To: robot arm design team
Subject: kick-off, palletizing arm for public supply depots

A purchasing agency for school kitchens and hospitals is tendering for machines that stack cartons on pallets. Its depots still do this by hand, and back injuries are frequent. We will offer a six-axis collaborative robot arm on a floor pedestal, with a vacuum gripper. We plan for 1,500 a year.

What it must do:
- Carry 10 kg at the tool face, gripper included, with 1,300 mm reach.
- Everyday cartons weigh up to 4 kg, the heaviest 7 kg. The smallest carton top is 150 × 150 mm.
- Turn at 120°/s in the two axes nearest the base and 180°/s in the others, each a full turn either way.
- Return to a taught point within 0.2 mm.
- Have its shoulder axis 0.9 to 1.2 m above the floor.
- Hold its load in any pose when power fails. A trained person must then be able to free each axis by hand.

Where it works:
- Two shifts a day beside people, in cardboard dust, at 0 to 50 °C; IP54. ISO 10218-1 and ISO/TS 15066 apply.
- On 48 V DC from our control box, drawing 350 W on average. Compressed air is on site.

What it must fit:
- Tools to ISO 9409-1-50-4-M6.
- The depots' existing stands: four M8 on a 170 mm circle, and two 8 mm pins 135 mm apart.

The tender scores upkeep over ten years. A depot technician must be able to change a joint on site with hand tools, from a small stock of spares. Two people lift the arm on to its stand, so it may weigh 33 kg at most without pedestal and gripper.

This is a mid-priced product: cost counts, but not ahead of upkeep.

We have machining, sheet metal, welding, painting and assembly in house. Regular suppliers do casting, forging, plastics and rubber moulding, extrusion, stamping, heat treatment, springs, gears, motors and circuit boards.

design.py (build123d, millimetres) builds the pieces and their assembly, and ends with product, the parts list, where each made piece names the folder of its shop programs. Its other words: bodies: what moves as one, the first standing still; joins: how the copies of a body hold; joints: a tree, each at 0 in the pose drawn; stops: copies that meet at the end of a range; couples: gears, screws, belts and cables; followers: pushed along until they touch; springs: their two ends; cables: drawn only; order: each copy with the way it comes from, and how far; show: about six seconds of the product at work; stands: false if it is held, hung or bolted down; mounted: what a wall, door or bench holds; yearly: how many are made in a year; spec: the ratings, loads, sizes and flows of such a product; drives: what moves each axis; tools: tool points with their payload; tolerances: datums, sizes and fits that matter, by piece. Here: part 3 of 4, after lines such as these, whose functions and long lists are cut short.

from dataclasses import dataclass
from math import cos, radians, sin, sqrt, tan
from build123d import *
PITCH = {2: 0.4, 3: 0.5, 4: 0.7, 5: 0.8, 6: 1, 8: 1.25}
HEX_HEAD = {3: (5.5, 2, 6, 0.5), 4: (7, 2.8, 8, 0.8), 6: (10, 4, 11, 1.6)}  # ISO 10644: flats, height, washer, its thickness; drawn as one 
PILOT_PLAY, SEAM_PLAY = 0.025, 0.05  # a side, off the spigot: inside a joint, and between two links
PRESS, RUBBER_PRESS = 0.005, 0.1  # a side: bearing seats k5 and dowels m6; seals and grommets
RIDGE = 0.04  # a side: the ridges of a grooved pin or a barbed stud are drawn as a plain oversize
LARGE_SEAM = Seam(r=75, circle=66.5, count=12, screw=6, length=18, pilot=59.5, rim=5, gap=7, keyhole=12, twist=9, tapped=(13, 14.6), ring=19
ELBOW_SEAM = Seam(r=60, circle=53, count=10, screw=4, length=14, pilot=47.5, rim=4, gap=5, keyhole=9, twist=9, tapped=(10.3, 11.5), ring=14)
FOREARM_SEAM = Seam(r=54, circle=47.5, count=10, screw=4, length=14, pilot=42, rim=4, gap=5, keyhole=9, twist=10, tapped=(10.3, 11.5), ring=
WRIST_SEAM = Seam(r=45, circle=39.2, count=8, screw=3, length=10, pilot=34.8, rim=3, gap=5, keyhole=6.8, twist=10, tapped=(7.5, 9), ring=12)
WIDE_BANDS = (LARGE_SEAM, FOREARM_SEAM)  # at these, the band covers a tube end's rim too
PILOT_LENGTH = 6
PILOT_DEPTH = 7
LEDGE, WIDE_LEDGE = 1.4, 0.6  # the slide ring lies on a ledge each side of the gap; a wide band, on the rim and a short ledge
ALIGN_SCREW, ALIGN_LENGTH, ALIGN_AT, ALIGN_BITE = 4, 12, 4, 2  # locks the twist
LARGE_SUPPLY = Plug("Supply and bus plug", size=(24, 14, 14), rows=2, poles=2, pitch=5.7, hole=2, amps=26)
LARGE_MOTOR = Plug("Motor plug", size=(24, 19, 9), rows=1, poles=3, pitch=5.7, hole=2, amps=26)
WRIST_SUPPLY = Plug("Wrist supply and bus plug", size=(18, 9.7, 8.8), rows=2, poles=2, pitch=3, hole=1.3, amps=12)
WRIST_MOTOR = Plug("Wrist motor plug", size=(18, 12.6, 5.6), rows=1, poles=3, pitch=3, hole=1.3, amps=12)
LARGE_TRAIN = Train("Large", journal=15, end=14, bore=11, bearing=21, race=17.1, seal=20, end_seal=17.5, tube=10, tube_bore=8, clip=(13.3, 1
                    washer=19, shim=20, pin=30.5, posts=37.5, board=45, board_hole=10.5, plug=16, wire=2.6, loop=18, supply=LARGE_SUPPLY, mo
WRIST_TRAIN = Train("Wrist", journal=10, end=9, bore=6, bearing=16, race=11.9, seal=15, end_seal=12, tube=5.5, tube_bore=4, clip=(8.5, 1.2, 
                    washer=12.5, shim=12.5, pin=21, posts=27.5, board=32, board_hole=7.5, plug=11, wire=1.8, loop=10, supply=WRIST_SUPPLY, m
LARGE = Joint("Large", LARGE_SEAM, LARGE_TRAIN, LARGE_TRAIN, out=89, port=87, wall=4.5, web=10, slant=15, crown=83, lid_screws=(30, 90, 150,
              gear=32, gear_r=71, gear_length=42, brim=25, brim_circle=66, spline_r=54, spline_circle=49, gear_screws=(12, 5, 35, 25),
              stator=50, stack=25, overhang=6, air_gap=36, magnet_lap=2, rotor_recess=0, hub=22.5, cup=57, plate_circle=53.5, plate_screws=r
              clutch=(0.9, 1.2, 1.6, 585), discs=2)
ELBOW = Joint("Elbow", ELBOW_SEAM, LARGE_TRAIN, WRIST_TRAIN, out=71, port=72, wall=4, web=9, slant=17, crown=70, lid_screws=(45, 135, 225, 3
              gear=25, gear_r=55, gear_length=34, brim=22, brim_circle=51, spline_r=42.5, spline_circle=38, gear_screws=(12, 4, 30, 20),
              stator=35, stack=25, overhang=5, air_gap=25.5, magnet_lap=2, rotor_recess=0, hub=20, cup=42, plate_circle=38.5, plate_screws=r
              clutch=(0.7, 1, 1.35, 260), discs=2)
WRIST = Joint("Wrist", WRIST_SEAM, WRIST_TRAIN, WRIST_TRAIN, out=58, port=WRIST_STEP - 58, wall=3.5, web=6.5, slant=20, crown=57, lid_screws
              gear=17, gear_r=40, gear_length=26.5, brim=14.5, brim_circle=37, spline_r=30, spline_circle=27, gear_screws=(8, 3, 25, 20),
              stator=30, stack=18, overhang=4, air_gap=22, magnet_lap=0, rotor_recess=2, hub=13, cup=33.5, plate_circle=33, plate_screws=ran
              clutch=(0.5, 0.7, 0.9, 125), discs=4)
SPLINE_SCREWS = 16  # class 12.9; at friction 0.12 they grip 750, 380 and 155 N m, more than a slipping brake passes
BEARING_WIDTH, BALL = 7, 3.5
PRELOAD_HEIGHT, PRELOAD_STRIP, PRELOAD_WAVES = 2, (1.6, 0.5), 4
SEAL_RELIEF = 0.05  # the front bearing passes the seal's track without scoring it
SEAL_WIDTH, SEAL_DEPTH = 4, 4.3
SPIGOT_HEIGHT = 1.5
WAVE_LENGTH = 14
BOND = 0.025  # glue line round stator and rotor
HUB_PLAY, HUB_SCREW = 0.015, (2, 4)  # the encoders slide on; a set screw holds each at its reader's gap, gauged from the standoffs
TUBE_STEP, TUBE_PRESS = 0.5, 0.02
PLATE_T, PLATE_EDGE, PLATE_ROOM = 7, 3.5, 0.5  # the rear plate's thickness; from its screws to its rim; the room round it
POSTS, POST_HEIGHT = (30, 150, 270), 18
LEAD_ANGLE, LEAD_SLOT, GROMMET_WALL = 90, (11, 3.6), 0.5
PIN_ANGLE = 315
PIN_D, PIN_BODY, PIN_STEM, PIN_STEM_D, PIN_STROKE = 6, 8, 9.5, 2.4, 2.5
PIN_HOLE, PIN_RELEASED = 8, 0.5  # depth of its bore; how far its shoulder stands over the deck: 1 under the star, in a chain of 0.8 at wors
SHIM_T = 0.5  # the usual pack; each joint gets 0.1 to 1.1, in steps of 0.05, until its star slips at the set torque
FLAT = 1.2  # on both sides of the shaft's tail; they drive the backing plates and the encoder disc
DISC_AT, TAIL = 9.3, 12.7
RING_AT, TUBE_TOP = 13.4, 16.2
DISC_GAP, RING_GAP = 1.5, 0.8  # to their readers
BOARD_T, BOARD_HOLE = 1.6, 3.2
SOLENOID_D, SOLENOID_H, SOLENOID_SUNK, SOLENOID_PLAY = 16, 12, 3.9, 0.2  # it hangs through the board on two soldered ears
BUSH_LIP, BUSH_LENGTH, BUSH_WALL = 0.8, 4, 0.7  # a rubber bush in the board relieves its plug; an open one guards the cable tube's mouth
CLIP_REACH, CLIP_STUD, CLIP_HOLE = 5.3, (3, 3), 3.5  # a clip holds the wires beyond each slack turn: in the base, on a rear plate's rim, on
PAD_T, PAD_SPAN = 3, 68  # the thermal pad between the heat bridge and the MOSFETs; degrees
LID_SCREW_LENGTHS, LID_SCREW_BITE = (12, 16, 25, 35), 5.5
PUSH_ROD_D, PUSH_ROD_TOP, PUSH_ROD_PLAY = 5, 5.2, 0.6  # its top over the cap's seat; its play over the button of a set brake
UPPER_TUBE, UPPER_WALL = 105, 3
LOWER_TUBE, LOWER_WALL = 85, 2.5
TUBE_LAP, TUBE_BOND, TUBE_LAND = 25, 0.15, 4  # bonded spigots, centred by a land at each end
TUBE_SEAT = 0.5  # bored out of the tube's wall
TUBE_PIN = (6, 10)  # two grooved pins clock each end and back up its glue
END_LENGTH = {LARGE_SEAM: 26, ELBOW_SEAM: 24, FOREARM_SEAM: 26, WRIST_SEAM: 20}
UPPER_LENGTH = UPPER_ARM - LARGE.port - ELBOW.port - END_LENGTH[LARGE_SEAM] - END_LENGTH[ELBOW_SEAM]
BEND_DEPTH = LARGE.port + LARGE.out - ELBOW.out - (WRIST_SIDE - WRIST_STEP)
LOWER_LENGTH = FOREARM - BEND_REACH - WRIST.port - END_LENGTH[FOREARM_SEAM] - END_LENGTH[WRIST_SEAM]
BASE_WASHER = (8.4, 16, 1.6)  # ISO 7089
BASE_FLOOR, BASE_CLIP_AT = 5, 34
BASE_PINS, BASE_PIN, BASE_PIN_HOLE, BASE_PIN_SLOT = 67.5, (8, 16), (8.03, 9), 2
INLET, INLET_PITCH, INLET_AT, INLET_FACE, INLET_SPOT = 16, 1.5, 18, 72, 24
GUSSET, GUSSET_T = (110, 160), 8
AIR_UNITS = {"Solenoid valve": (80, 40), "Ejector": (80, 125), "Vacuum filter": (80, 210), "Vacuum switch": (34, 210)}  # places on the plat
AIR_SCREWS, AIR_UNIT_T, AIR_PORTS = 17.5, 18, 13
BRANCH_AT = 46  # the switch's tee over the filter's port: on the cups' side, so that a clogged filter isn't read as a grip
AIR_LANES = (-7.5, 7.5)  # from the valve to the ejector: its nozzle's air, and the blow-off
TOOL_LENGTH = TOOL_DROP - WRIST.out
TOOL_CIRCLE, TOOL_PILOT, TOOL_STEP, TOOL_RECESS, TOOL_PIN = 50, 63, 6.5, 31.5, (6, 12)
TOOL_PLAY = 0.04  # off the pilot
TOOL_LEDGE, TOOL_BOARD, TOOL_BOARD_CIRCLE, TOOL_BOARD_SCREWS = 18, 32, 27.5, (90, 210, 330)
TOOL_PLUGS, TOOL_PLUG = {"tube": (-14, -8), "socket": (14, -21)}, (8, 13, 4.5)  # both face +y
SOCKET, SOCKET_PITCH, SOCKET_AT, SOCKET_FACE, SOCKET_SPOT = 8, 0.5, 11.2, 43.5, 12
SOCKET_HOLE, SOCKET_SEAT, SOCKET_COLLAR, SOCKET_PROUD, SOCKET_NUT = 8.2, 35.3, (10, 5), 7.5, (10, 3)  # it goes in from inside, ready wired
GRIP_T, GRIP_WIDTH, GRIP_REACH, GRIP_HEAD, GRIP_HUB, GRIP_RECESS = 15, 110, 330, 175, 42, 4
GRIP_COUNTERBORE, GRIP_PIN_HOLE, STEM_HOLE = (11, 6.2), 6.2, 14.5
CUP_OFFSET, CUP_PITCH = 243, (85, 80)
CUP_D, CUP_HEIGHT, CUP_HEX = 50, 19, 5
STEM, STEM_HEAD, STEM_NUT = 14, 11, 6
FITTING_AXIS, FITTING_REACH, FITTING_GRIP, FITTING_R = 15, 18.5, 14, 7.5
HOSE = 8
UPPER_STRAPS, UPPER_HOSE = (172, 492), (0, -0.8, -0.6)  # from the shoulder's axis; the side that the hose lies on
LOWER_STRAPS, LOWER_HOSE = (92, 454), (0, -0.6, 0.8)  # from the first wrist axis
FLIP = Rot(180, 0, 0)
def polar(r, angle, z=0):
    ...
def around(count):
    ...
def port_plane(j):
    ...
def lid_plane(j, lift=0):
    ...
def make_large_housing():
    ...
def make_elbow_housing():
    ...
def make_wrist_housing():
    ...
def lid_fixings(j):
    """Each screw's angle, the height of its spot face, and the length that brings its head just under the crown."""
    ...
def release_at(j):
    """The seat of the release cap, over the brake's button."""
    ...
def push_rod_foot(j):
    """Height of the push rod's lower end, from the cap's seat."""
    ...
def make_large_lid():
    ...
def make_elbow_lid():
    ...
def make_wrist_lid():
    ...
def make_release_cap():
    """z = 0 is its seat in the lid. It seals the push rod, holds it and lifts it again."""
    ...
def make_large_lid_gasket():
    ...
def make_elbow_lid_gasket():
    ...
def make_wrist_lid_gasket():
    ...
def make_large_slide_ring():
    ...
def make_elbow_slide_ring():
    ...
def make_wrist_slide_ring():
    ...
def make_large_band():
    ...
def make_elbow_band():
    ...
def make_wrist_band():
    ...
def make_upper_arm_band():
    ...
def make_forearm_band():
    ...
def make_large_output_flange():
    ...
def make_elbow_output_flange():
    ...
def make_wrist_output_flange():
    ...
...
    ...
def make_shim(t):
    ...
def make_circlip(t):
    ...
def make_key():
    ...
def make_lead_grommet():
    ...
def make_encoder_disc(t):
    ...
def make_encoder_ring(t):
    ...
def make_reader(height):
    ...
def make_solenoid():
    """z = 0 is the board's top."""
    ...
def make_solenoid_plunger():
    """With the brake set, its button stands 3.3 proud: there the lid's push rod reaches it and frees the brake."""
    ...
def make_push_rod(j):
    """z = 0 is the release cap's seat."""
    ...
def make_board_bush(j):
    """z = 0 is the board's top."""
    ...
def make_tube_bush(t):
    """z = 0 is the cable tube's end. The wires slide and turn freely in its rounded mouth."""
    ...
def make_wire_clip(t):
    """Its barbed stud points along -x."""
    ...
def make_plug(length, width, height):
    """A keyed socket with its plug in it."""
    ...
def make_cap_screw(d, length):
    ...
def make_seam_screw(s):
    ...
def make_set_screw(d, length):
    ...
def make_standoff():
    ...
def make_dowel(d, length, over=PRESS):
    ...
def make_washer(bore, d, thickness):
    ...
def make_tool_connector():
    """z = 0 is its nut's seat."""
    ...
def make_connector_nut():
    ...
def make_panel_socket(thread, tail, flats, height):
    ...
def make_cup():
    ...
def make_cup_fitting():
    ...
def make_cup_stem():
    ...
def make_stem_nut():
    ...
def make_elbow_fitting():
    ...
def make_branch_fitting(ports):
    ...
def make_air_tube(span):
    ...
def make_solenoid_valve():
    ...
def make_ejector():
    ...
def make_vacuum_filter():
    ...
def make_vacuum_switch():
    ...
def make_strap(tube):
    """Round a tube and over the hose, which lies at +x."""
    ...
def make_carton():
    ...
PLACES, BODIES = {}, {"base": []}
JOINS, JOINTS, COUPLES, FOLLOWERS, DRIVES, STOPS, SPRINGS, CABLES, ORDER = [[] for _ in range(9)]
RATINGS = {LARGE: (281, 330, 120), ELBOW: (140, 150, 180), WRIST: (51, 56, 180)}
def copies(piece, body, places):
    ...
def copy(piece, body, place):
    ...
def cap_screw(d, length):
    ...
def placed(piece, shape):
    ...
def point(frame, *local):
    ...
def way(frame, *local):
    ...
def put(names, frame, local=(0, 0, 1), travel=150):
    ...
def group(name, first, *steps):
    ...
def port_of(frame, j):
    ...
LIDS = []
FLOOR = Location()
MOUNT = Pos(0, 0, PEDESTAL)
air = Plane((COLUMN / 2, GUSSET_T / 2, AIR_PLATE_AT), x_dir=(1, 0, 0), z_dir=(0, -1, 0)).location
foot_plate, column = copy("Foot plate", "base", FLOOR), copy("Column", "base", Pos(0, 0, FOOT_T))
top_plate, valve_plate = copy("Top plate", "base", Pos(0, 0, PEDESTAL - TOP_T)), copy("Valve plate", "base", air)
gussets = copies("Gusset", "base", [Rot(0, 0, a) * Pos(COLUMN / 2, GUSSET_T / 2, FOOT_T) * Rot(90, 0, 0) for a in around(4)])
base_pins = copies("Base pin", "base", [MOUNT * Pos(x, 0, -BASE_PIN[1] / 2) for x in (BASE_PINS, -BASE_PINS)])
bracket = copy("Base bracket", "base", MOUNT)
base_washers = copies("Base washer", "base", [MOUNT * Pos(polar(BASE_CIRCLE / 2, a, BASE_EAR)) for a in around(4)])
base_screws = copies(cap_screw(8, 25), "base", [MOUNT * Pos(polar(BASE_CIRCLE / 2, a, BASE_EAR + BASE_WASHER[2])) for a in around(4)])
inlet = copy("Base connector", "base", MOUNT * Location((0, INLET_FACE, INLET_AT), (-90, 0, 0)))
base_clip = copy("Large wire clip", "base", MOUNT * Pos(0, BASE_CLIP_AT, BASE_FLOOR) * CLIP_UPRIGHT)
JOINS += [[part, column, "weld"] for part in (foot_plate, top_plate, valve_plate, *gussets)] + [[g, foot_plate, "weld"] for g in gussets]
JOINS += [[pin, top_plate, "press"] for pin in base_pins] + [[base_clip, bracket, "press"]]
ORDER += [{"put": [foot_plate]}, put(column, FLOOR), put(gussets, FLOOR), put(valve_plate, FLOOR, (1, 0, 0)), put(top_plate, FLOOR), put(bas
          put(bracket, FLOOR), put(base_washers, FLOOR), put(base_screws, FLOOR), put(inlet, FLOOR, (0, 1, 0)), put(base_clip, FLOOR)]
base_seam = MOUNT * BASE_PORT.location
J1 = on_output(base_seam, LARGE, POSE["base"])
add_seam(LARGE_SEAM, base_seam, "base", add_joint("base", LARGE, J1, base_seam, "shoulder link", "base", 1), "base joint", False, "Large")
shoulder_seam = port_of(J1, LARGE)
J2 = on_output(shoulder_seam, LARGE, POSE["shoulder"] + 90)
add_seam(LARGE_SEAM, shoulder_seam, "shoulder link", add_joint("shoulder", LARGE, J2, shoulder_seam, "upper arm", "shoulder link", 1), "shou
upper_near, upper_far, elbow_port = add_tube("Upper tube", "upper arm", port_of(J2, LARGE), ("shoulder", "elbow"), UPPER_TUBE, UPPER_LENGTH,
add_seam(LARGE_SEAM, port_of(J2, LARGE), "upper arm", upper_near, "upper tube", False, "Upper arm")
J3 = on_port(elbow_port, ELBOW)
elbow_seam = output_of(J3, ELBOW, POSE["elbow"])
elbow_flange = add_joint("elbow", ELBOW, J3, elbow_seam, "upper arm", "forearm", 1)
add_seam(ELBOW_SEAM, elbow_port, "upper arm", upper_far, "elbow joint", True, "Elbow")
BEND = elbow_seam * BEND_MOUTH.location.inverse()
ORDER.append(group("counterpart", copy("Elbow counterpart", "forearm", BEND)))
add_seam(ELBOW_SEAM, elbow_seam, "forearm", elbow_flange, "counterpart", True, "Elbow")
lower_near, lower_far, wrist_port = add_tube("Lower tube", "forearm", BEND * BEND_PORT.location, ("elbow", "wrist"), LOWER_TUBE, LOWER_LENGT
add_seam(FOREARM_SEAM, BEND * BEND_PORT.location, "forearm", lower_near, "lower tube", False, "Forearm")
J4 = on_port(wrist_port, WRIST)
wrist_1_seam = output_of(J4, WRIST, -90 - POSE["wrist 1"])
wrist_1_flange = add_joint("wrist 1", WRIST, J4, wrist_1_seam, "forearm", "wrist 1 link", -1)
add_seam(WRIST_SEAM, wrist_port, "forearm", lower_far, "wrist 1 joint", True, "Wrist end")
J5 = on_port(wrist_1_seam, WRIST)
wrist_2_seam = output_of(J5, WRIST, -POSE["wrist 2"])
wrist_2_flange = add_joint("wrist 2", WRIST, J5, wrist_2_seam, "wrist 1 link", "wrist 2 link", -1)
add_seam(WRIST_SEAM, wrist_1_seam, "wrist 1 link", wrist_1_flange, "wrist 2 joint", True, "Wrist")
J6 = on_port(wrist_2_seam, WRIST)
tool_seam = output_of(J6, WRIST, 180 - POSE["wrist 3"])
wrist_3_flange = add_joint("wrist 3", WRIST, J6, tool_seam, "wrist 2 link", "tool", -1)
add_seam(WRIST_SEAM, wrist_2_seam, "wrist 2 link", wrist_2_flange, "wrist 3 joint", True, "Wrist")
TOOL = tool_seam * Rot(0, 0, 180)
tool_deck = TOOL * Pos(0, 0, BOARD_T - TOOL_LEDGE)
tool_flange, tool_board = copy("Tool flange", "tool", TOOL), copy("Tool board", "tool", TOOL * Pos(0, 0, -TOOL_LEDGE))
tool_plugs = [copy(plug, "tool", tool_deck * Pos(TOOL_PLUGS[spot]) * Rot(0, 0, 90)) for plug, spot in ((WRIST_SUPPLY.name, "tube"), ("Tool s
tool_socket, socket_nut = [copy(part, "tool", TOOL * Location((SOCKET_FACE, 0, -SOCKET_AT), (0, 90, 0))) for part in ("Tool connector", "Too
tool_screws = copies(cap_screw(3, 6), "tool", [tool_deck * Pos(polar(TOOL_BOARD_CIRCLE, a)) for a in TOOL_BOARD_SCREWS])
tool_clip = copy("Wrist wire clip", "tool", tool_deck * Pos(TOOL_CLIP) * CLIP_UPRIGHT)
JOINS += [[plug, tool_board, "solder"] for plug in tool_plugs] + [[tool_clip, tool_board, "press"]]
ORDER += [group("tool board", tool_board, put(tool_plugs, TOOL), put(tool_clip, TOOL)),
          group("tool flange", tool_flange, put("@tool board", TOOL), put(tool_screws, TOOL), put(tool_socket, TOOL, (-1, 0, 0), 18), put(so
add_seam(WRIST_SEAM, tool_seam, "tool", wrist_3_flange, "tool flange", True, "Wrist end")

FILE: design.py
for size, frame, link in LIDS:
    ORDER.append(put(copy(f"{size.name} lid gasket", link, frame * lid_plane(size).location), frame, travel=60))
    cover, release = copy(f"{size.name} lid", link, frame), frame * Pos(release_at(size))
    ORDER.append(put(cover, frame, travel=60))
    ORDER.append(put([copy(cap_screw(3, n), link, frame * Pos(polar(size.lid_circle, a, pad + n - LID_SCREW_BITE))) for a, pad, n in lid_fixings(size)], frame, travel=60))
    release_cap, push_rod = copy("Release cap", link, release), copy(f"{size.name} push rod", link, release)
    JOINS += [[release_cap, cover, "press"], [push_rod, release_cap, "press"]]
    ORDER.append(put([release_cap, push_rod], frame, travel=60))

# ---------------------------------------------------------------- gripper
GRIP = TOOL * Pos(0, 0, GRIP_RECESS - TOOL_LENGTH - GRIP_T)
tubes_at = GRIP * Pos(-CUP_OFFSET, 0, GRIP_T + STEM_HEAD + FITTING_AXIS)
tube_stop = FITTING_REACH - FITTING_GRIP
cup_face = GRIP * Pos(-CUP_OFFSET, 0, -STEM_NUT - CUP_HEX - CUP_HEIGHT)
grip_plate = copy("Gripper plate", "tool", GRIP)
tool_pin = copy("Tool pin", "tool", TOOL * Pos(TOOL_CIRCLE / 2, 0, -TOOL_LENGTH - TOOL_PIN[1] / 2))
grip_screws = copies(cap_screw(6, 12), "tool", [GRIP * Pos(polar(TOOL_CIRCLE / 2, a, GRIP_COUNTERBORE[1])) * FLIP for a in around(4)])
stems = copies("Cup stem", "tool", [GRIP * Pos(x, y, GRIP_T) for x, y in CUPS])
nuts = copies("Stem nut", "tool", [GRIP * Pos(x, y, 0) for x, y in CUPS])
cup_fittings = copies("Suction cup fitting", "tool", [GRIP * Pos(x, y, -STEM_NUT) for x, y in CUPS])
cups = copies("Suction cup", "tool", [GRIP * Pos(x, y, -STEM_NUT - CUP_HEX) for x, y in CUPS])
elbows = copies("Push-in elbow", "tool", [GRIP * Pos(x, y, GRIP_T + STEM_HEAD) * Rot(0, 0, 180 * (x > -CUP_OFFSET)) for x, y in CUPS])
tee_places = [tubes_at * Rot(0, 0, turn) * Pos(0, -CUP_PITCH[1] / 2, 0) for turn in (0, 180)]
tees = [copy("Push-in tee", "tool", tee_places[0]), copy("Push-in distributor", "tool", tee_places[1])]
cup_tubes = copies("Cup tube", "tool", [tee_places[k] * Rot(0, turn, 0) * Pos(0, 0, tube_stop) for k, turn in ((0, -90), (0, 90), (1, 90), (1, -90))])
cross_tube = copy("Cross tube", "tool", tee_places[0] * Rot(-90, 0, 0) * Pos(0, 0, tube_stop))
carton = copy("Carton", "tool", cup_face)
JOINS.append([tool_pin, tool_flange, "press"])
# Collets grip the air tubes and let go when their collars are pushed
JOINS += [[tube, end, "press"] for k, tube in enumerate(cup_tubes) for end in (elbows[k], tees[k // 2])]
JOINS += [[cross_tube, tee, "press"] for tee in tees]
for row, tee in enumerate(tees):
    ends = [put(part[2 * row + k], TOOL, (side, 0, 0), 40) for k, side in enumerate((-1, 1)) for part in (cup_tubes, elbows)]
    ORDER.append(group(f"cup row {row + 1}", tee, *ends, put(stems[2 * row:2 * row + 2], TOOL, (0, 0, -1))))
ORDER += [group("manifold", "@cup row 1", put(cross_tube, TOOL, (0, 1, 0)), put("@cup row 2", TOOL, (0, 1, 0))),
          put(tool_pin, TOOL, (0, 0, -1)), put(grip_plate, TOOL, (0, 0, -1)), put(grip_screws, TOOL, (0, 0, -1)), put("@manifold", TOOL, travel=60), put(nuts, TOOL, (0, 0, -1)),
          *[put([fitting, cup], TOOL, (0, 0, -1)) for fitting, cup in zip(cup_fittings, cups)]]

# ---------------------------------------------------------------- valve, ejector, switch and straps
air_units = {unit: air * Pos(x, y, GUSSET_T) for unit, (x, y) in AIR_UNITS.items()}
ORDER.append(put([copy(unit, "base", place) for unit, place in air_units.items()], air))
ORDER.append(put(copies(cap_screw(3, 25), "base", [air * Pos(x, y, GUSSET_T + AIR_UNIT_T) for x, y in AIR_HOLES]), air))
upper_straps = [J2 * Plane((x, 0, 0), x_dir=UPPER_HOSE, z_dir=(1, 0, 0)).location for x in UPPER_STRAPS]
lower_straps = [J4 * Plane((x, 0, 0), x_dir=LOWER_HOSE, z_dir=(-1, 0, 0)).location for x in LOWER_STRAPS[::-1]]
for tube, link, places in (("Upper", "upper arm", upper_straps), ("Lower", "forearm", lower_straps)):
    straps = copies(f"{tube} strap", link, places)
    JOINS += [[strap, f"{tube} tube-1", "tie"] for strap in straps]
    ORDER.append({"put": straps, "in_place": "wound"})
filter_port = air_units["Vacuum filter"] * Pos(0, AIR_PORTS, AIR_UNIT_T / 2)
branch = filter_port * Pos(0, BRANCH_AT, 0) * Rot(0, 0, 90)
filter_tube, branch_tee = copy("Filter tube", "base", filter_port * Rot(-90, 0, 0) * Pos(0, 0, tube_stop)), copy("Push-in tee", "base", branch)
JOINS += [[filter_tube, end, "press"] for end in ("Vacuum filter-1", branch_tee)]
ORDER += [put(filter_tube, FLOOR), put(branch_tee, FLOOR), put(carton, TOOL, (0, 0, -1))]


# ---------------------------------------------------------------- wires from board to board
# Loose single wires of 0.08 mm strands in FEP. Nothing grips them from the board's bush to a clip in the next link: they snake through the cable tube
# and make a slack turn beyond it, which feeds the tube as they wind round each other. Bush and clip are closed with the joint at its zero, the wires untwisted.
def slack_turn(t, frame, link, lane):
    """The wires come in along -x, go once round, and leave along z."""
    r, rise = t.loop - lane * t.lane, 2 * t.lane
    turn = [(Vector(t.bend, t.loop, rise * a / 360) + polar(r, -90 - a), polar(1, 180 - a)) for a in range(0, 361, 60)]
    return via(link, frame, *turn, ((0, lane * t.lane, rise + t.bend), (0, 0, 1)))


def through_base(lane):
    """From the base connector, through the clip on the floor, to the first cable tube."""
    t, level = LARGE_TRAIN, BASE_FLOOR + CLIP_REACH
    route = [((-lane * t.lane, y, z), (0, -1, 0)) for y, z in ((INLET_FACE - 12, INLET_AT), (BASE_CLIP_AT + 3, level))]
    return via("base", MOUNT, *route) + slack_turn(t, MOUNT * Pos(0, 0, level) * Rot(0, 0, 90), "base", lane)


def through_port(j, frame, link, lane):
    """From the board's outer plug, down through the clip beside the motor cup, to the middle of the port."""
    t = j.train
    mouth, level, drop = t.board - 1.5, j.board_top + t.supply.level, j.cup + CLIP_REACH
    turn = max(drop - mouth, t.bend)
    route = [(mouth, level, (1, 0, 0)), (mouth + turn, level - turn, (0, 0, -1)), (drop, j.deck, (0, 0, -1))]
    return (via(link, frame, *[((x, lane * t.lane, z), heading) for x, z, heading in route])
            + slack_turn(t, port_of(frame, j) * Pos(0, 0, drop - j.port), link, -lane))


def through_tube(j, frame, seam, held, output, lane):
    """From the output flange, in loose waves up the cable tube, to the board's inner plug."""
    bend, y, level, up = j.harness.bend, -lane * j.harness.lane, j.board_top + j.harness.supply.level, (0, 0, 1)
    length, twist, sway = PILOT_LENGTH + j.out + j.deck + TUBE_TOP, (seam.inverse() * frame).orientation.Z, j.train.tube_bore / 2
    route = via(output, seam, *[((0, y, z - PILOT_LENGTH), up) for z in (0, BUSH_LENGTH)])
    for link, part, side in ((output, 0.2, 1), (output, 0.4, -1), (held, 0.6, 1), (held, 0.8, -1)):
        route += via(link, seam * Rot(0, 0, part * twist), ((side * sway, y, part * length - PILOT_LENGTH), up))
    return route + via(held, frame, ((0, y, j.deck + TUBE_TOP), up), ((0, y, level - bend), up), ((-bend, y, level), (-1, 0, 0)), ((-j.train.plug, y, level), (-1, 0, 0)))


def tool_loop(lane):
    """From the last cable tube, round the tool flange and through the clip, into the tool board's plug."""
    t, (x, y) = WRIST_TRAIN, TOOL_PLUGS["tube"]
    r, low, level = t.loop - lane * t.lane, -PILOT_LENGTH - t.bend, BOARD_T - TOOL_LEDGE + t.supply.level
    first, second = Vector(t.bend, t.loop, low), Vector(x + t.loop, t.loop, level)
    turns = [(centre + polar(r, a), polar(1, a + 90)) for centre, angles in ((first, (-90, 0, 90)), (second, (90, 180))) for a in angles]
    return via("tool", TOOL, *turns, ((x + lane * t.lane, y + t.supply.length / 2, level), (0, -1, 0)))


def backward(route):
    return [[body, at, [-v for v in heading]] for body, at, heading in route[::-1]]


def via(body, frame, *steps):
    return [[body, point(frame, *at), way(frame, *heading)] for at, heading in steps]


def along_tube(body, straps, lane):
    return [step for strap in straps for step in via(body, strap, ((lane, 0, -2), (0, 0, 1)), ((lane, 0, 4), (0, 0, 1)))]


for lane, colour in ((-1, "red"), (0, "white"), (1, "black")):  # 48 V, bus, ground; the bus is a twisted pair
    runs = [
        (LARGE_TRAIN, through_base(lane) + through_tube(LARGE, J1, base_seam, "shoulder link", "base", lane)),
        (LARGE_TRAIN, through_port(LARGE, J1, "shoulder link", lane) + through_tube(LARGE, J2, shoulder_seam, "upper arm", "shoulder link", lane)),
        (LARGE_TRAIN, through_port(LARGE, J2, "upper arm", lane) + backward(through_port(ELBOW, J3, "upper arm", -lane))),
        (WRIST_TRAIN, backward(through_tube(ELBOW, J3, elbow_seam, "upper arm", "forearm", lane)) + via("forearm", BEND, ((55, lane * WRIST_TRAIN.lane, -BEND_DEPTH), (1, 0, 0)))
         + backward(through_port(WRIST, J4, "forearm", lane))),
        (WRIST_TRAIN, backward(through_port(WRIST, J5, "wrist 1 link", lane) + through_tube(WRIST, J4, wrist_1_seam, "forearm", "wrist 1 link", lane))),
        (WRIST_TRAIN, backward(through_port(WRIST, J6, "wrist 2 link", lane) + through_tube(WRIST, J5, wrist_2_seam, "wrist 1 link", "wrist 2 link", lane))),
        (WRIST_TRAIN, backward(through_tube(WRIST, J6, tool_seam, "wrist 2 link", "tool", lane)) + tool_loop(lane))]
    CABLES += [{"d": train.wire, "finish": f"{colour} plastic", "through": route} for train, route in runs]
signal_x, signal_y = TOOL_PLUGS["socket"]
CABLES.append({"d": 2, "finish": "grey plastic", "through": via(
    "tool", TOOL, ((SOCKET_SEAT - SOCKET_COLLAR[1], 0, -SOCKET_AT), (-1, 0, 0)), ((signal_x + 8, 0, -SOCKET_AT), (-1, 0, 0)), ((signal_x, -8, -SOCKET_AT - 1), (0, -1, -0.15)))
    + via("tool", tool_deck, ((signal_x, signal_y + TOOL_PLUG[0] / 2, 3), (0, -1, 0)))})

# ---------------------------------------------------------------- air: supply, valve to ejector, ejector to filter, vacuum hose along the arm, tee to switch
# The supply hose comes along the floor; its drop from the regulator on the wall belongs to the building.
air_port, air_axis = AIR_PORTS + tube_stop, AIR_UNIT_T / 2
upper_lane, lower_lane = UPPER_TUBE / 2 + HOSE / 2 + 0.2, LOWER_TUBE / 2 + HOSE / 2 + 0.2
LOOP_R, LOOP_AT = 85, 110  # slack for the base and the shoulder
COIL_R, COIL_AT, COIL_PITCH = 42, 68, 20  # a loose turn about wrist 1's axis, beyond its lid: slack for all three wrists
ARCH_R, ARCH_TURN = 28, 155  # the hose's last bend, down into the distributor
DIP_R, DIP_ANGLE = 32, 45  # its bend from the tube end's collar down into the forearm's first strap
dip = [((lower_lane + DIP_R * (1 - c), 0, -2 - DIP_R * s), (-s, 0, c)) for c, s, _ in (polar(1, a) for a in (DIP_ANGLE, DIP_ANGLE / 2))]
arch = [((ARCH_R * (1 - c), 0, FITTING_REACH + ARCH_R * s), (-s, 0, -c)) for c, s, _ in (polar(1, a) for a in (64, 32, 0))]
service_loop = [(Vector(LOOP_R, LOOP_AT, air_axis + a / 30) + polar(LOOP_R, 180 - a), polar(1, 90 - a)) for a in range(0, 361, 90)]

wrist_coil = [(polar(COIL_R, -90 - a, COIL_AT + COIL_PITCH * a / 360), polar(1, 180 - a)) for a in range(30, 331, 60)]


def from_branch(x, y):
    return via("base", branch, *[((x * reach, y * reach, 0), (x, y, 0)) for reach in (tube_stop, FITTING_REACH)])


hoses = [
    via("base", FLOOR, ((170, 330, HOSE / 2), (0, -1, 0)), ((150, 120, 45), (0, -1, 0.5))) + via("base", air_units["Solenoid valve"], ((0, -80, air_axis), (0, 1, 0)), ((0, -air_port, air_axis), (0, 1, 0))),
    *[via("base", air_units[start], ((x, air_port, air_axis), (0, 1, 0))) + via("base", air_units[end], ((x, -air_port, air_axis), (0, 1, 0)))
      for start, end, lanes in (("Solenoid valve", "Ejector", AIR_LANES), ("Ejector", "Vacuum filter", [0])) for x in lanes],
    from_branch(1, 0) + via("base", air_units["Vacuum filter"], *service_loop)
    + via("base", MOUNT, ((140, -22, -230), (0.15, 0, 1)), ((192, -10, -5), (0.15, 0, 1)), ((197, -10, 110), (-0.05, 0, 1)))
    + via("upper arm", J2, ((5, -113, -30), (1, 0.1, 0)), ((100, -88, -30), (1, 0.45, -0.02)))
    + along_tube("upper arm", upper_straps, upper_lane) + via("upper arm", upper_straps[1], ((upper_lane + 14, 0, 36), (0.5, 0, 1)))
    + via("upper arm", J3, ((50, 75, -60), (-1, 0.2, -0.3)), ((-75, 60, -110), (-1, -1, -0.5)))
    + via("forearm", lower_straps[0], ((lower_lane + 26, 0, -62), (0, 0, 1)), *dip)
    + along_tube("forearm", lower_straps, lower_lane)
    + via("forearm", J4, ((48, -44, 48), (-1, -0.35, 0.35)), *wrist_coil, ((-24, -66, 56), (-0.5, -0.35, -0.8)), ((-75, -129, -70), (-0.55, -0.5, -0.67)))
    + via("tool", tee_places[1] * Rot(0, 0, ARCH_TURN), *arch, ((0, 0, tube_stop), (0, 0, -1))),
    from_branch(0, 1) + via("base", air_units["Vacuum switch"], *[((0, y, air_axis), (0, -1, 0)) for y in (AIR_PORTS + FITTING_REACH, air_port)])]
CABLES += [{"d": HOSE, "finish": "#1565c8 plastic", "through": route} for route in hoses]
CABLES.append({"d": 5, "finish": "black rubber", "through": via("base", FLOOR, ((200, 330, 2.5), (0, -1, 0)), ((188, 120, 45), (0, -1, 0.5)))
               + via("base", air_units["Solenoid valve"], ((45, -13, air_axis), (0, 1, 0)))})
CABLES.append({"d": 5, "finish": "black rubber", "through": via("base", FLOOR, ((140, 330, 2.5), (0, -1, 0)), ((140, 170, 45), (0, -1, 0.6)))
               + via("base", air_units["Vacuum switch"], ((-10, -260, air_axis), (0, 1, 0)), ((-10, -15, air_axis), (0, 1, 0)))})

if __name__ == "__main__":
    assembly = Compound(children=[
        *placed("Foot plate", make_foot_plate()),  # Foot plate
        *placed("Column", make_column()),  # Column
        *placed("Top plate", make_top_plate()),  # Top plate
        *placed("Valve plate", make_valve_plate()),  # Valve plate
        *placed("Gusset", make_gusset()),  # Gusset
        *placed("Base pin", make_dowel(*BASE_PIN)),  # Base pin
        *placed("Base bracket", make_base_bracket()),  # Base bracket
        *placed("Base washer", make_washer(*BASE_WASHER)),  # Base washer
        *placed("Cap screw M8x25, thread lock", make_cap_screw(8, 25)),  # Cap screw M8x25, thread lock
        *placed("Base connector", make_panel_socket(INLET, 12, 20, 16)),  # Base connector
        *placed("Large housing", make_large_housing()),  # Large housing
        *placed("Large motor stator", make_stator(LARGE)),  # Large motor stator
        *placed("Large motor windings", make_windings(LARGE)),  # Large motor windings
        *placed("Large shaft seal", make_shaft_seal(LARGE_TRAIN.journal, LARGE_TRAIN.seal)),  # Large shaft seal
        *placed("Large motor shaft", make_large_motor_shaft()),  # Large motor shaft
        *placed("Large motor rotor", make_rotor(LARGE)),  # Large motor rotor
        *placed("Large bearing inner ring", make_bearing_inner_ring(LARGE_TRAIN)),  # Large bearing inner ring
        *placed("Large bearing outer ring", make_bearing_outer_ring(LARGE_TRAIN)),  # Large bearing outer ring
        *placed("Large preload spring", make_wave_spring(LARGE_TRAIN)),  # Large preload spring
        *placed("Large rear plate", make_large_rear_plate()),  # Large rear plate
        *placed("Lead grommet", make_lead_grommet()),  # Lead grommet
        *placed("Cap screw M3x12, thread lock", make_cap_screw(3, 12)),  # Cap screw M3x12, thread lock
        *placed("Large gear flexspline", make_gear_flexspline(LARGE)),  # Large gear flexspline
        *placed("Large gear circular spline", make_gear_circular_spline(LARGE)),  # Large gear circular spline
        *placed("Cap screw M5x35, thread lock", make_cap_screw(5, 35)),  # Cap screw M5x35, thread lock
        *placed("Key", make_key()),  # Key
        *placed("Large gear wave generator", make_gear_wave_generator(LARGE)),  # Large gear wave generator
        *placed("Large circlip", make_circlip(LARGE_TRAIN)),  # Large circlip
        *placed("Large output flange", make_large_output_flange()),  # Large output flange
        *placed("Large flange seal", make_shaft_seal(LARGE_TRAIN.end, LARGE_TRAIN.end_seal)),  # Large flange seal
        *placed("Large cable tube", make_large_cable_tube()),  # Large cable tube
        *placed("Cap screw M5x25, thread lock", make_cap_screw(5, 25)),  # Cap screw M5x25, thread lock
        *placed("Brake pin spring", make_brake_pin_spring()),  # Brake pin spring
        *placed("Brake pin", make_brake_pin()),  # Brake pin
        *placed("Large friction washer", make_large_friction_washer()),  # Large friction washer
        *placed("Large backing plate", make_large_backing_plate()),  # Large backing plate
        *placed("Large brake shim", make_shim(LARGE_TRAIN)),  # Large brake shim
        *placed("Large brake star", make_large_brake_star()),  # Large brake star
        *placed("Large brake disc spring", make_disc_spring(LARGE)),  # Large brake disc spring
        *placed("Large motor encoder disc", make_encoder_disc(LARGE_TRAIN)),  # Large motor encoder disc
        *placed("Large output encoder ring", make_encoder_ring(LARGE_TRAIN)),  # Large output encoder ring
        *placed("Standoff", make_standoff()),  # Standoff
        *placed("Encoder set screw, thread lock", make_set_screw(*HUB_SCREW)),  # Encoder set screw, thread lock
        *placed("Heat bridge", make_heat_bridge()),  # Heat bridge
        *placed("Thermal pad", make_thermal_pad()),  # Thermal pad
        *placed("Large drive board", make_large_drive_board()),  # Large drive board
        *placed("Large motor encoder reader", make_reader(POST_HEIGHT - TAIL - DISC_GAP)),  # Large motor encoder reader
        *placed("Large output encoder reader", make_reader(POST_HEIGHT - TUBE_TOP - RING_GAP)),  # Large output encoder reader
        *placed("Supply and bus plug", make_plug(*LARGE_SUPPLY.size)),  # Supply and bus plug
        *placed("Motor plug", make_plug(*LARGE_MOTOR.size)),  # Motor plug
        *placed("Brake solenoid", make_solenoid()),  # Brake solenoid
        *placed("Brake solenoid plunger", make_solenoid_plunger()),  # Brake solenoid plunger
        *placed("Cap screw M3x6, thread lock", make_cap_screw(3, 6)),  # Cap screw M3x6, thread lock
        *placed("Large board bush", make_board_bush(LARGE)),  # Large board bush
        *placed("Large tube bush", make_tube_bush(LARGE_TRAIN)),  # Large tube bush
        *placed("Large wire clip", make_wire_clip(LARGE_TRAIN)),  # Large wire clip
        *placed("Seam screw M6", make_seam_screw(LARGE_SEAM)),  # Seam screw M6
        *placed("Alignment screw, thread lock", make_set_screw(ALIGN_SCREW, ALIGN_LENGTH)),  # Alignment screw, thread lock
        *placed("Large slide ring", make_large_slide_ring()),  # Large slide ring
        *placed("Large band", make_large_band()),  # Large band
        *placed("Shoulder band", make_large_band()),  # Shoulder band
        *placed("Upper tube shoulder end", make_upper_tube_shoulder_end()),  # Upper tube shoulder end
        *placed("Upper tube elbow end", make_upper_tube_elbow_end()),  # Upper tube elbow end
        *placed("Upper tube", make_upper_tube()),  # Upper tube
        *placed("Tube pin", make_dowel(*TUBE_PIN, RIDGE)),  # Tube pin
        *placed("Upper arm band", make_upper_arm_band()),  # Upper arm band
        *placed("Elbow housing", make_elbow_housing()),  # Elbow housing
        *placed("Elbow motor stator", make_stator(ELBOW)),  # Elbow motor stator
        *placed("Elbow motor windings", make_windings(ELBOW)),  # Elbow motor windings
        *placed("Elbow motor shaft", make_elbow_motor_shaft()),  # Elbow motor shaft
        *placed("Elbow motor rotor", make_rotor(ELBOW)),  # Elbow motor rotor
        *placed("Elbow rear plate", make_elbow_rear_plate()),  # Elbow rear plate
        *placed("Elbow gear flexspline", make_gear_flexspline(ELBOW)),  # Elbow gear flexspline
        *placed("Elbow gear circular spline", make_gear_circular_spline(ELBOW)),  # Elbow gear circular spline
        *placed("Cap screw M4x30, thread lock", make_cap_screw(4, 30)),  # Cap screw M4x30, thread lock
        *placed("Elbow gear wave generator", make_gear_wave_generator(ELBOW)),  # Elbow gear wave generator
        *placed("Elbow output flange", make_elbow_output_flange()),  # Elbow output flange
        *placed("Elbow cable tube", make_elbow_cable_tube()),  # Elbow cable tube
        *placed("Cap screw M4x20, thread lock", make_cap_screw(4, 20)),  # Cap screw M4x20, thread lock
        *placed("Elbow brake disc spring", make_disc_spring(ELBOW)),  # Elbow brake disc spring
        *placed("Elbow drive board", make_elbow_drive_board()),  # Elbow drive board
        *placed("Elbow board bush", make_board_bush(ELBOW)),  # Elbow board bush
        *placed("Seam screw M4", make_seam_screw(ELBOW_SEAM)),  # Seam screw M4
        *placed("Elbow slide ring", make_elbow_slide_ring()),  # Elbow slide ring
        *placed("Elbow band", make_elbow_band()),  # Elbow band
        *placed("Elbow counterpart", make_elbow_counterpart()),  # Elbow counterpart
        *placed("Lower tube elbow end", make_lower_tube_elbow_end()),  # Lower tube elbow end
        *placed("Lower tube wrist end", make_lower_tube_wrist_end()),  # Lower tube wrist end
        *placed("Lower tube", make_lower_tube()),  # Lower tube
        *placed("Forearm band", make_forearm_band()),  # Forearm band
        *placed("Wrist housing", make_wrist_housing()),  # Wrist housing
        *placed("Wrist motor stator", make_stator(WRIST)),  # Wrist motor stator
        *placed("Wrist motor windings", make_windings(WRIST)),  # Wrist motor windings
        *placed("Wrist shaft seal", make_shaft_seal(WRIST_TRAIN.journal, WRIST_TRAIN.seal)),  # Wrist shaft seal
        *placed("Wrist motor shaft", make_wrist_motor_shaft()),  # Wrist motor shaft
        *placed("Wrist motor rotor", make_rotor(WRIST)),  # Wrist motor rotor
        *placed("Wrist bearing inner ring", make_bearing_inner_ring(WRIST_TRAIN)),  # Wrist bearing inner ring
        *placed("Wrist bearing outer ring", make_bearing_outer_ring(WRIST_TRAIN)),  # Wrist bearing outer ring
        *placed("Wrist preload spring", make_wave_spring(WRIST_TRAIN)),  # Wrist preload spring
        *placed("Wrist rear plate", make_wrist_rear_plate()),  # Wrist rear plate
        *placed("Wrist gear flexspline", make_gear_flexspline(WRIST)),  # Wrist gear flexspline
        *placed("Wrist gear circular spline", make_gear_circular_spline(WRIST)),  # Wrist gear circular spline
        *placed("Cap screw M3x20, thread lock", make_cap_screw(3, 20)),  # Cap screw M3x20, thread lock
        *placed("Wrist gear wave generator", make_gear_wave_generator(WRIST)),  # Wrist gear wave generator
        *placed("Wrist circlip", make_circlip(WRIST_TRAIN)),  # Wrist circlip
        *placed("Wrist output flange", make_wrist_output_flange()),  # Wrist output flange
        *placed("Wrist flange seal", make_shaft_seal(WRIST_TRAIN.end, WRIST_TRAIN.end_seal)),  # Wrist flange seal
        *placed("Wrist cable tube", make_wrist_cable_tube()),  # Wrist cable tube
        *placed("Wrist friction washer", make_wrist_friction_washer()),  # Wrist friction washer
        *placed("Wrist backing plate", make_wrist_backing_plate()),  # Wrist backing plate
        *placed("Wrist brake shim", make_shim(WRIST_TRAIN)),  # Wrist brake shim
        *placed("Wrist brake star", make_wrist_brake_star()),  # Wrist brake star
        *placed("Wrist brake disc spring", make_disc_spring(WRIST)),  # Wrist brake disc spring
        *placed("Wrist motor encoder disc", make_encoder_disc(WRIST_TRAIN)),  # Wrist motor encoder disc
        *placed("Wrist output encoder ring", make_encoder_ring(WRIST_TRAIN)),  # Wrist output encoder ring
        *placed("Wrist drive board", make_wrist_drive_board()),  # Wrist drive board
        *placed("Wrist motor encoder reader", make_reader(POST_HEIGHT - TAIL - DISC_GAP)),  # Wrist motor encoder reader
        *placed("Wrist output encoder reader", make_reader(POST_HEIGHT - TUBE_TOP - RING_GAP)),  # Wrist output encoder reader
        *placed("Wrist supply and bus plug", make_plug(*WRIST_SUPPLY.size)),  # Wrist supply and bus plug
        *placed("Wrist motor plug", make_plug(*WRIST_MOTOR.size)),  # Wrist motor plug
        *placed("Wrist board bush", make_board_bush(WRIST)),  # Wrist board bush
        *placed("Wrist tube bush", make_tube_bush(WRIST_TRAIN)),  # Wrist tube bush
        *placed("Wrist wire clip", make_wire_clip(WRIST_TRAIN)),  # Wrist wire clip
        *placed("Seam screw M3", make_seam_screw(WRIST_SEAM)),  # Seam screw M3
        *placed("Wrist slide ring", make_wrist_slide_ring()),  # Wrist slide ring
        *placed("Wrist band", make_wrist_band()),  # Wrist band
        *placed("Wrist end band", make_wrist_band()),  # Wrist end band
        *placed("Tool flange", make_tool_flange()),  # Tool flange
        *placed("Tool board", make_tool_board()),  # Tool board
        *placed("Tool signal plug", make_plug(*TOOL_PLUG)),  # Tool signal plug
        *placed("Tool connector", make_tool_connector()),  # Tool connector
        *placed("Tool connector nut", make_connector_nut()),  # Tool connector nut
        *placed("Large lid gasket", make_large_lid_gasket()),  # Large lid gasket
        *placed("Large lid", make_large_lid()),  # Large lid
        *placed("Cap screw M3x25, thread lock", make_cap_screw(3, 25)),  # Cap screw M3x25, thread lock
        *placed("Cap screw M3x35, thread lock", make_cap_screw(3, 35)),  # Cap screw M3x35, thread lock
        *placed("Elbow lid gasket", make_elbow_lid_gasket()),  # Elbow lid gasket

        *placed("Elbow lid", make_elbow_lid()),  # Elbow lid
        *placed("Cap screw M3x16, thread lock", make_cap_screw(3, 16)),  # Cap screw M3x16, thread lock
        *placed("Wrist lid gasket", make_wrist_lid_gasket()),  # Wrist lid gasket
        *placed("Wrist lid", make_wrist_lid()),  # Wrist lid
        *placed("Release cap", make_release_cap()),  # Release cap
        *placed("Large push rod", make_push_rod(LARGE)),  # Large push rod
        *placed("Elbow push rod", make_push_rod(ELBOW)),  # Elbow push rod
        *placed("Wrist push rod", make_push_rod(WRIST)),  # Wrist push rod
        *placed("Gripper plate", make_gripper_plate()),  # Gripper plate
        *placed("Tool pin", make_dowel(*TOOL_PIN)),  # Tool pin
        *placed("Cap screw M6x12, thread lock", make_cap_screw(6, 12)),  # Cap screw M6x12, thread lock
        *placed("Cup stem", make_cup_stem()),  # Cup stem
        *placed("Stem nut", make_stem_nut()),  # Stem nut
        *placed("Suction cup fitting", make_cup_fitting()),  # Suction cup fitting
        *placed("Suction cup", make_cup()),  # Suction cup
        *placed("Push-in elbow", make_elbow_fitting()),  # Push-in elbow
        *placed("Push-in tee", make_branch_fitting(3)),  # Push-in tee
        *placed("Push-in distributor", make_branch_fitting(4)),  # Push-in distributor
        *placed("Cup tube", make_air_tube(CUP_PITCH[0] / 2)),  # Cup tube
        *placed("Cross tube", make_air_tube(CUP_PITCH[1])),  # Cross tube
        *placed("Filter tube", make_air_tube(BRANCH_AT)),  # Filter tube
        *placed("Carton", make_carton()),  # Carton
        *placed("Solenoid valve", make_solenoid_valve()),  # Solenoid valve
        *placed("Ejector", make_ejector()),  # Ejector
        *placed("Vacuum filter", make_vacuum_filter()),  # Vacuum filter
        *placed("Vacuum switch", make_vacuum_switch()),  # Vacuum switch
        *placed("Upper strap", make_strap(UPPER_TUBE)),  # Upper strap
        *placed("Lower strap", make_strap(LOWER_TUBE)),  # Lower strap
    ])


# ================================================================ product
def made(material, finish, *names, **more):
    return {name: {"folder": name.lower().replace(" ", "_"), "material": material, "finish": finish, **more} for name in names}


def bought(what, material, finish, grams, **more):
    return {"bought": what, "material": material, "finish": finish, "grams": grams, **more}


def thread(male, d, pitch, start, end, x=0, y=0):
    return {"male": male, "d": d, "pitch": pitch, "from": [x, y, start], "to": [x, y, end]}


def hub_thread(inner, outer, height):
    return {"male": False, "d": HUB_SCREW[0], "pitch": PITCH[HUB_SCREW[0]], "from": [outer, 0, height / 2], "to": [inner, 0, height / 2]}


def each(part, sizes=("Large", "Elbow", "Wrist")):
    return [f"{size} {part}" for size in sizes]


def gear_and_motor(j, gear_grams, torque, rpm, motor_grams):
    """Open gear units that bring their own face seals. Their output threads and hub bores, and the motors, are made to order; rpm is the motor's speed unloaded."""
    screw = j.gear_screws[1]
    gear = f"strain wave reducer, high-torque series, mean limit {RATINGS[j][0]} N m, hollow unit {j.gear}, 100 to 1, hat type with crossed roller bearing and Oldham hub"
    motor = f"frameless torque motor {2 * j.stator} x {j.stack}, bore {2 * j.hub:g}, {torque} N m, 48 V, {rpm} rpm"
    holes = [thread(False, screw, PITCH[screw], j.spline_face, j.spline_face + spline_thread(j), *polar(j.spline_circle, a)[:2]) for a in around(SPLINE_SCREWS)]
    return {f"{j.name} gear flexspline": bought(gear, "alloy steel", "grey steel", gear_grams[0]),
            f"{j.name} gear circular spline": bought(gear, "bearing steel", "bright steel", gear_grams[1], threads=holes),
            f"{j.name} gear wave generator": bought(gear, "alloy steel", "bright steel", gear_grams[2]),
            f"{j.name} motor stator": bought(motor, "laminated silicon steel", "steel", motor_grams[0]),
            f"{j.name} motor windings": bought(motor, "copper, potted", "copper", motor_grams[1]),
            f"{j.name} motor rotor": bought(motor, "steel ring with neodymium magnets", "nickel", motor_grams[2])}


def disc_spring(j):
    thickness, fitted, free, newtons = j.clutch
    what = f"light disc spring for a {2 * j.train.end} mm shaft, {thickness} thick, {free} high, {newtons} N when pressed to {fitted}"
    return {f"{j.name} brake disc spring": bought(what, "spring steel", "bright steel", round(thickness * j.train.washer ** 2 / 100, 1), flexible=True)}


def board_bush(j):
    what = f"split strain relief grommet for a {2 * j.train.board_hole:g} mm hole, grips three {j.harness.wire} mm wires, silicone"
    return {f"{j.name} board bush": bought(what, "silicone rubber", "black rubber", round(j.train.board_hole ** 2 / 80, 1))}


def train_parts(t, bearing, grams):
    """The motor's encoder is absolute within a turn: it gives the rotor's angle at power-up, and the joint's fine angle."""
    optical = f"optical absolute encoder, disc {2 * t.pin - 5:g} on a hub, with reader, 17 bit, three-state SPI, 3.3 V"
    magnetic = f"magnetic absolute encoder, ring {2 * t.ring:g}, with reader, 18 bit, three-state SPI"
    spring = "wave spring washer for a {} mm bore, strip {} x {}, {} N".format(2 * t.bearing, *PRELOAD_STRIP, t.preload[1])
    return {f"{t.name} bearing inner ring": bought(bearing, "bearing steel", "ground steel", 7 * grams),
            f"{t.name} bearing outer ring": bought(bearing, "bearing steel", "ground steel", 11 * grams),
            f"{t.name} preload spring": bought(spring, "spring steel", "bright steel", round(0.55 * grams, 1), flexible=True),
            f"{t.name} wire clip": bought(f"locking wire clip for three {t.wire} mm wires, barbed stud for a {CLIP_STUD[0]} mm hole", "pa66", "white plastic", round(0.3 * grams, 1)),
            f"{t.name} tube bush": bought(f"open ribbed cable bush for a {2 * t.tube_bore} mm bore", "pa66", "white plastic", round(t.tube_bore / 35, 1)),
            f"{t.name} shaft seal": bought(f"rotary shaft seal {2 * t.journal} x {2 * t.seal} x {SEAL_WIDTH}, nbr", "rubber", "black rubber", 3 * grams),
            f"{t.name} flange seal": bought(f"rotary shaft seal {2 * t.end} x {2 * t.end_seal:g} x {SEAL_WIDTH}, nbr", "rubber", "black rubber", 2 * grams),
            f"{t.name} circlip": bought(f"shaft circlip DIN 471 {2 * t.end} x {t.clip[1]}", "spring steel", "blackened spring steel", 1.5 * grams, flexible=True),
            f"{t.name} brake shim": bought(f"shim ring DIN 988 {2 * t.end} x {2 * t.shim:g} x {SHIM_T}, thickness chosen at the slip test", "steel", "bright steel", round(t.shim ** 2 / 165, 1)),
            f"{t.name} motor encoder disc": bought(optical, "aluminium", "chrome", 6 * grams, threads=[hub_thread(t.end - FLAT, t.washer, TAIL - DISC_AT)]),
            f"{t.name} motor encoder reader": bought(optical, "epoxy", "black plastic", 0.3),
            f"{t.name} output encoder ring": bought(magnetic, "steel", "blackened steel", 7 * grams, threads=[hub_thread(t.tube - TUBE_STEP, t.ring, TUBE_TOP - RING_AT)]),
            f"{t.name} output encoder reader": bought(magnetic, "epoxy", "black plastic", 0.1)}


def fit(r, z, size, **more):
    """A round face: its ISO band, or [under, over], on the diameter as drawn."""
    return {"at": [0, -r, z], "size": size, **more}


def face_at(r, z, place=0.05):
    """A plane face, from the first datum."""
    return {"at": [0, -r, z], "place": place}


def drawing(datums, *features):
    return {"general": "ISO 2768-mK", "datums": [[0, -r, z] for r, z in datums], "features": list(features)}


def pilot_bore(plane, s):
    return {"at": point(plane.location, 0, s.pilot, -PILOT_DEPTH / 2), "size": "H8"}


def seam_pilot(s):
    return fit(s.pilot - SEAM_PLAY, -PILOT_LENGTH / 2, "h8")


def ledge_fit(s, z):
    return fit(s.ledge, z, "js8", ra=0.8)


def joint_tolerances(j):
    """Bearings and stator run true to the gear's bore. Close lengths set the wave spring's height, the slide ring's play, the brake's preload and its pin's clearance."""
    t, s, true = j.train, j.seam, {"position": 0.05}
    front, rear, tube_seat = j.front_bearing + BEARING_WIDTH / 2, j.rear_bearing + BEARING_WIDTH / 2, t.tube - TUBE_STEP
    gear, plate_spigot, web = (j.gear_r, j.seat - j.brim / 2), (j.stator - PILOT_PLAY, -PLATE_T - 1), j.neck - s.rim - PILOT_LENGTH / 2
    return {
        f"{j.name} housing": drawing(
            [(j.spline_r, j.seat), gear], fit(*gear, "H7"), fit(t.bearing, front, "H7", **true), fit(j.stator, j.stack_at + j.stack / 2, "H7", **true),
            fit(t.seal, j.seat + SEAL_DEPTH / 2, "H8"), ledge_fit(s, j.mouth + LEDGE / 2), pilot_bore(port_plane(j), s),
            face_at(t.bearing - 1, j.front_bearing), face_at(j.cup - 1, j.cup_top), face_at(j.r - 1, j.mouth + LEDGE)),
        f"{j.name} motor shaft": drawing(
            [(t.journal + 1, j.front_bearing + BEARING_WIDTH), (t.journal + PRESS, front)],
            fit(t.journal + PRESS, front, JOURNAL_K5, ra=0.4), fit(t.journal + PRESS, rear, JOURNAL_K5, ra=0.4, position=0.02),
            fit(j.hub - BOND, j.stack_at + j.stack / 2, "h7", position=0.02), fit(t.end, j.wave_at + WAVE_LENGTH / 2, "h6", position=0.02),
            fit(t.end, j.deck + (DISC_AT + TAIL) / 2, "h6"), fit(t.journal - SEAL_RELIEF, j.seat, "h8", ra=0.4),
            face_at(t.journal + 1, j.rear_bearing), face_at(t.end + 0.3, j.deck), face_at(t.end - 0.2, j.clip_at + t.clip[1])),
        f"{j.name} rear plate": drawing(
            [(j.cup - 1, -PLATE_T), plate_spigot], fit(*plate_spigot, "h7"), fit(t.bearing, rear - j.deck, "H7", position=0.03, ra=0.8),
            {"at": list(polar(t.pin, PIN_ANGLE, -PIN_HOLE / 2)), "size": "H9"},
            face_at(t.bearing - 1, j.rear_bearing + BEARING_WIDTH + PRELOAD_HEIGHT - j.deck), face_at(j.cup - 1, 0)),
        f"{j.name} output flange": drawing(
            [(j.spline_r - 1, j.neck), (j.spigot - PILOT_PLAY, j.neck + 0.5)], fit(j.spigot - PILOT_PLAY, j.neck + 0.5, "h7"), fit(tube_seat, web, "H7", position=0.03),
            fit(t.end_seal, j.neck, "H8"), seam_pilot(s), ledge_fit(s, s.rim - LEDGE / 2), face_at(j.r - 1, s.rim - LEDGE)),
        f"{j.name} cable tube": drawing(
            [(t.tube - TUBE_STEP / 2, j.spline_face + SPIGOT_HEIGHT - SEAL_DEPTH), (tube_seat + TUBE_PRESS, web - j.out)],
            fit(tube_seat + TUBE_PRESS, web - j.out, "js7"), fit(tube_seat - HUB_PLAY, j.deck + RING_AT, "h8"))}


def tube_end_tolerances(s, d, wall):
    ledges = [] if s in WIDE_BANDS else [ledge_fit(s, z) for z in (s.rim - LEDGE / 2, s.rim + s.gap + LEDGE / 2)]
    return drawing([(s.r - 1.5, 0), (s.pilot - SEAM_PLAY, -PILOT_LENGTH / 2)], seam_pilot(s), *ledges,
                   *[fit(d / 2 - wall + TUBE_SEAT - SEAM_PLAY, END_LENGTH[s] + z, "h8") for z in (TUBE_LAND / 2, TUBE_LAP - TUBE_LAND / 2)])


def arm_tube_tolerances(d, wall, length):
    return drawing([(d / 2 - 0.5, 0)], *[fit(d / 2 - wall + TUBE_SEAT, z, "H9") for z in (TUBE_LAND, length - TUBE_LAND)])


JOURNAL_K5 = [round(limit - 2 * PRESS, 3) for limit in (0.002, 0.011)]  # 20 k5 and 30 k5
TOLERANCES = {
    **{piece: sheet for j in RATINGS for piece, sheet in joint_tolerances(j).items()},
    "Brake pin": drawing([(0, PIN_BODY + PIN_STEM)], fit(PIN_D / 2 - PILOT_PLAY, PIN_BODY / 2, "h7"), face_at(PIN_D / 2 - 0.8, PIN_BODY)),
    "Heat bridge": {"general": "ISO 2768-mK", "datums": [list(polar(LARGE_TRAIN.posts + 2.5, POSTS[0]))],
                    "features": [{"at": list(polar(LARGE_TRAIN.posts + 2.5, a, POST_HEIGHT)), "place": 0.05} for a in POSTS[:2]]},
    "Upper tube": arm_tube_tolerances(UPPER_TUBE, UPPER_WALL, UPPER_LENGTH),
    "Lower tube": arm_tube_tolerances(LOWER_TUBE, LOWER_WALL, LOWER_LENGTH),
    "Upper tube shoulder end": tube_end_tolerances(LARGE_SEAM, UPPER_TUBE, UPPER_WALL),
    "Upper tube elbow end": tube_end_tolerances(ELBOW_SEAM, UPPER_TUBE, UPPER_WALL),
    "Lower tube elbow end": tube_end_tolerances(FOREARM_SEAM, LOWER_TUBE, LOWER_WALL),
    "Lower tube wrist end": tube_end_tolerances(WRIST_SEAM, LOWER_TUBE, LOWER_WALL),
    "Base bracket": drawing([(BASE_PINS, 0)], pilot_bore(BASE_PORT, LARGE_SEAM)),
    "Elbow counterpart": drawing([(ELBOW_SEAM.r - 1, 0)], pilot_bore(BEND_MOUTH, ELBOW_SEAM), pilot_bore(BEND_PORT, FOREARM_SEAM)),
    "Tool flange": drawing([(TOOL_CIRCLE / 2, -TOOL_LENGTH)], pilot_bore(Plane.XY, WRIST_SEAM), fit(TOOL_RECESS / 2, TOOL_STEP / 2 - TOOL_LENGTH, "H7"),
                           fit((TOOL_PILOT - TOOL_PLAY) / 2, TOOL_STEP / 2 - TOOL_LENGTH, [-0.005, 0.025])),  # inside 63 h8
    "Gripper plate": drawing([(0, GRIP_T - GRIP_RECESS)], fit(TOOL_PILOT / 2, GRIP_T - GRIP_RECESS / 2, "H8"))}
GREY, BLUE, WHITE = "#6c6b69 paint", "#8fc1dc plastic", "#deded8 paint"
TWO = ("Large", "Wrist")
SOLENOID = f"push solenoid {SOLENOID_D} x {SOLENOID_H} with release button, board mounting, 12 V, 1.5 W, stroke {PIN_STROKE}, 2 N on a 24 W pulse"
CUP = "suction cup for cartons, 50 mm, tall neck, nitrile, on a G1/8 male fitting, 66 N"
ARM_GRAMS, PEDESTAL_GRAMS, GRIPPER_GRAMS, CARTON_GRAMS = 28900, 34500, 1800, 1500

product = {
    "name": "Palletizing collaborative robot arm, six axes, on a pedestal",
    "yearly": 1500,
    "pieces": {
        **made("aluminium A356", GREY, *each("housing"), "Elbow counterpart"),
        **made("aluminium A356", "aluminium", "Base bracket"),  # under a clear coat
        **made("PP", BLUE, *each("lid")),
        **made("foam", "grey rubber", *each("lid gasket")),
        **made("rubber NBR", "black rubber", *each("band", ("Large", "Elbow", "Upper arm", "Forearm")), "Release cap"),
        **made("rubber NBR", "#a9aaa6 rubber", "Wrist band"),
        **made("rubber NBR", "black rubber", "Wrist end band", folder="wrist_band"),
        **made("rubber NBR", "#a9aaa6 rubber", "Shoulder band", folder="large_band"),
        **made("PTFE", "white plastic", *each("slide ring"), flexible=True),
        **made("aluminium 6061-T6", "aluminium", *each("output flange"), *each("rear plate"), *each("cable tube"), "Tool flange", "Gripper plate", "Heat bridge",
               "Upper tube shoulder end", "Upper tube elbow end", "Lower tube elbow end", "Lower tube wrist end"),
        **made("aluminium 6063-T6", "aluminium", "Upper tube", "Lower tube"),
        **made("alloy steel 42CrMo4", "steel", *each("motor shaft")),
        **made("spring steel", "blackened steel", *each("brake star", TWO), *each("backing plate", TWO)),
        **made("phenolic laminate", "brown plastic", *each("friction washer", TWO)),
        **made("steel C45", "steel", "Brake pin"),
        **made("spring steel", "steel", "Brake pin spring"),
        **made("FR4", "green", *each("drive board"), "Tool board"),
        **made("mild steel S235", WHITE, "Column", "Top plate", "Foot plate", "Gusset", "Valve plate"),
        **gear_and_motor(LARGE, (1350, 1130, 410), 3.8, 2400, (480, 260, 480)),
        **gear_and_motor(ELBOW, (620, 530, 190), 1.7, 3400, (263, 90, 148)),
        **gear_and_motor(WRIST, (260, 235, 70), 0.85, 3400, (135, 47, 110)),
        **train_parts(LARGE_TRAIN, "thin section ball bearing 6806-2RZ, sealed, 30 x 42 x 7", 1.5),
        **train_parts(WRIST_TRAIN, "thin section ball bearing 6804-2RZ, sealed, 20 x 32 x 7", 1),
        # The shims set the stars to slip at 4.5, 2.05 and 0.63 N m, within 5%; the springs are then pressed by about 0.8, and 0.05 of wear costs 5%.
        **disc_spring(LARGE), **disc_spring(ELBOW), **disc_spring(WRIST),
        **board_bush(LARGE), **board_bush(ELBOW), **board_bush(WRIST),
        "Key": bought("parallel key DIN6885 A 3 x 3 x 10, steel C45", "steel C45", "steel", 0.7),
        "Lead grommet": bought("oval grommet for a slot {} x {}, silicone".format(*LEAD_SLOT), "silicone rubber", "black rubber", 0.2, flexible=True),
        "Brake solenoid": bought(SOLENOID, "zinc steel", "zinc steel", 8),
        "Brake solenoid plunger": bought(SOLENOID, "steel", "steel", 0.8),
        **{f"{j.name} push rod": bought(f"polyamide round rod {PUSH_ROD_D} mm, cut to {PUSH_ROD_TOP - push_rod_foot(j):.1f}", "pa66", "white plastic",
                                        round((PUSH_ROD_TOP - push_rod_foot(j)) / 45, 1)) for j in RATINGS},
        "Standoff": bought(f"male-female hexagon standoff M3 x {POST_HEIGHT} + 6, 5.5 across flats, brass", "brass", "brass", 3.9,
                           threads=[thread(True, 3, 0.5, -0.75, -6), thread(False, 3, 0.5, POST_HEIGHT, POST_HEIGHT - 6)]),
        **{p.name: bought(f"keyed latching board connector, {p.rows} x {p.poles} crimp contacts at {p.pitch}, socket with plug, {p.amps} A", "pa66", "black plastic", grams)
           for p, grams in ((LARGE_SUPPLY, 7), (LARGE_MOTOR, 6), (WRIST_SUPPLY, 2), (WRIST_MOTOR, 1.6))},
        "Thermal pad": bought(f"thermal pad, soft silicone gap filler, {PAD_T} thick, 3 W/mK, one side self-adhesive", "silicone rubber", "grey rubber", 5),
        "Tool signal plug": bought("keyed board connector, eight poles at 1.25, socket with plug, 1 A", "pa66", "white plastic", 0.6),
        "Tool connector": bought("circular connector M8 A, 8 pins, rear mounting, wired, 30 V, 1.5 A", "brass", "nickel", 6,
                                 threads=[thread(True, SOCKET, SOCKET_PITCH, SOCKET_PROUD, SOCKET_SEAT - SOCKET_FACE)]),
        "Tool connector nut": bought(f"panel nut M{SOCKET} x {SOCKET_PITCH}", "brass", "nickel", 1, threads=[thread(False, SOCKET, SOCKET_PITCH, SOCKET_NUT[1], 0)]),
        "Base connector": bought("circular connector M16, panel, 48 V 30 A supply inlet with earth and bus", "brass", "nickel", 45, threads=[thread(True, INLET, INLET_PITCH, 0, -12)]),
        **{name: {"bought": "ISO4762 " + name.split()[2].rstrip(",")} for name in PLACES if name.startswith("Cap screw")},
        **{f"Seam screw M{s.screw}": bought(f"hexagon head screw ISO 4017 M{s.screw}x{s.length} 10.9 with captive washer", "steel", "zinc steel", grams,
                                            threads=[thread(True, s.screw, PITCH[s.screw], 0, HEX_HEAD[s.screw][3] - s.length)])
           for s, grams in ((LARGE_SEAM, 7), (ELBOW_SEAM, 2.3), (WRIST_SEAM, 1))},
        "Alignment screw, thread lock": {"bought": f"ISO4026 M{ALIGN_SCREW}x{ALIGN_LENGTH}"},
        "Encoder set screw, thread lock": {"bought": "ISO4026 M{}x{}".format(*HUB_SCREW)},
        "Base washer": {"bought": "ISO7089 M8"},
        "Tube pin": bought("grooved pin DIN 1473 {} x {}, stainless".format(*TUBE_PIN), "stainless steel", "bright steel", 2.2),
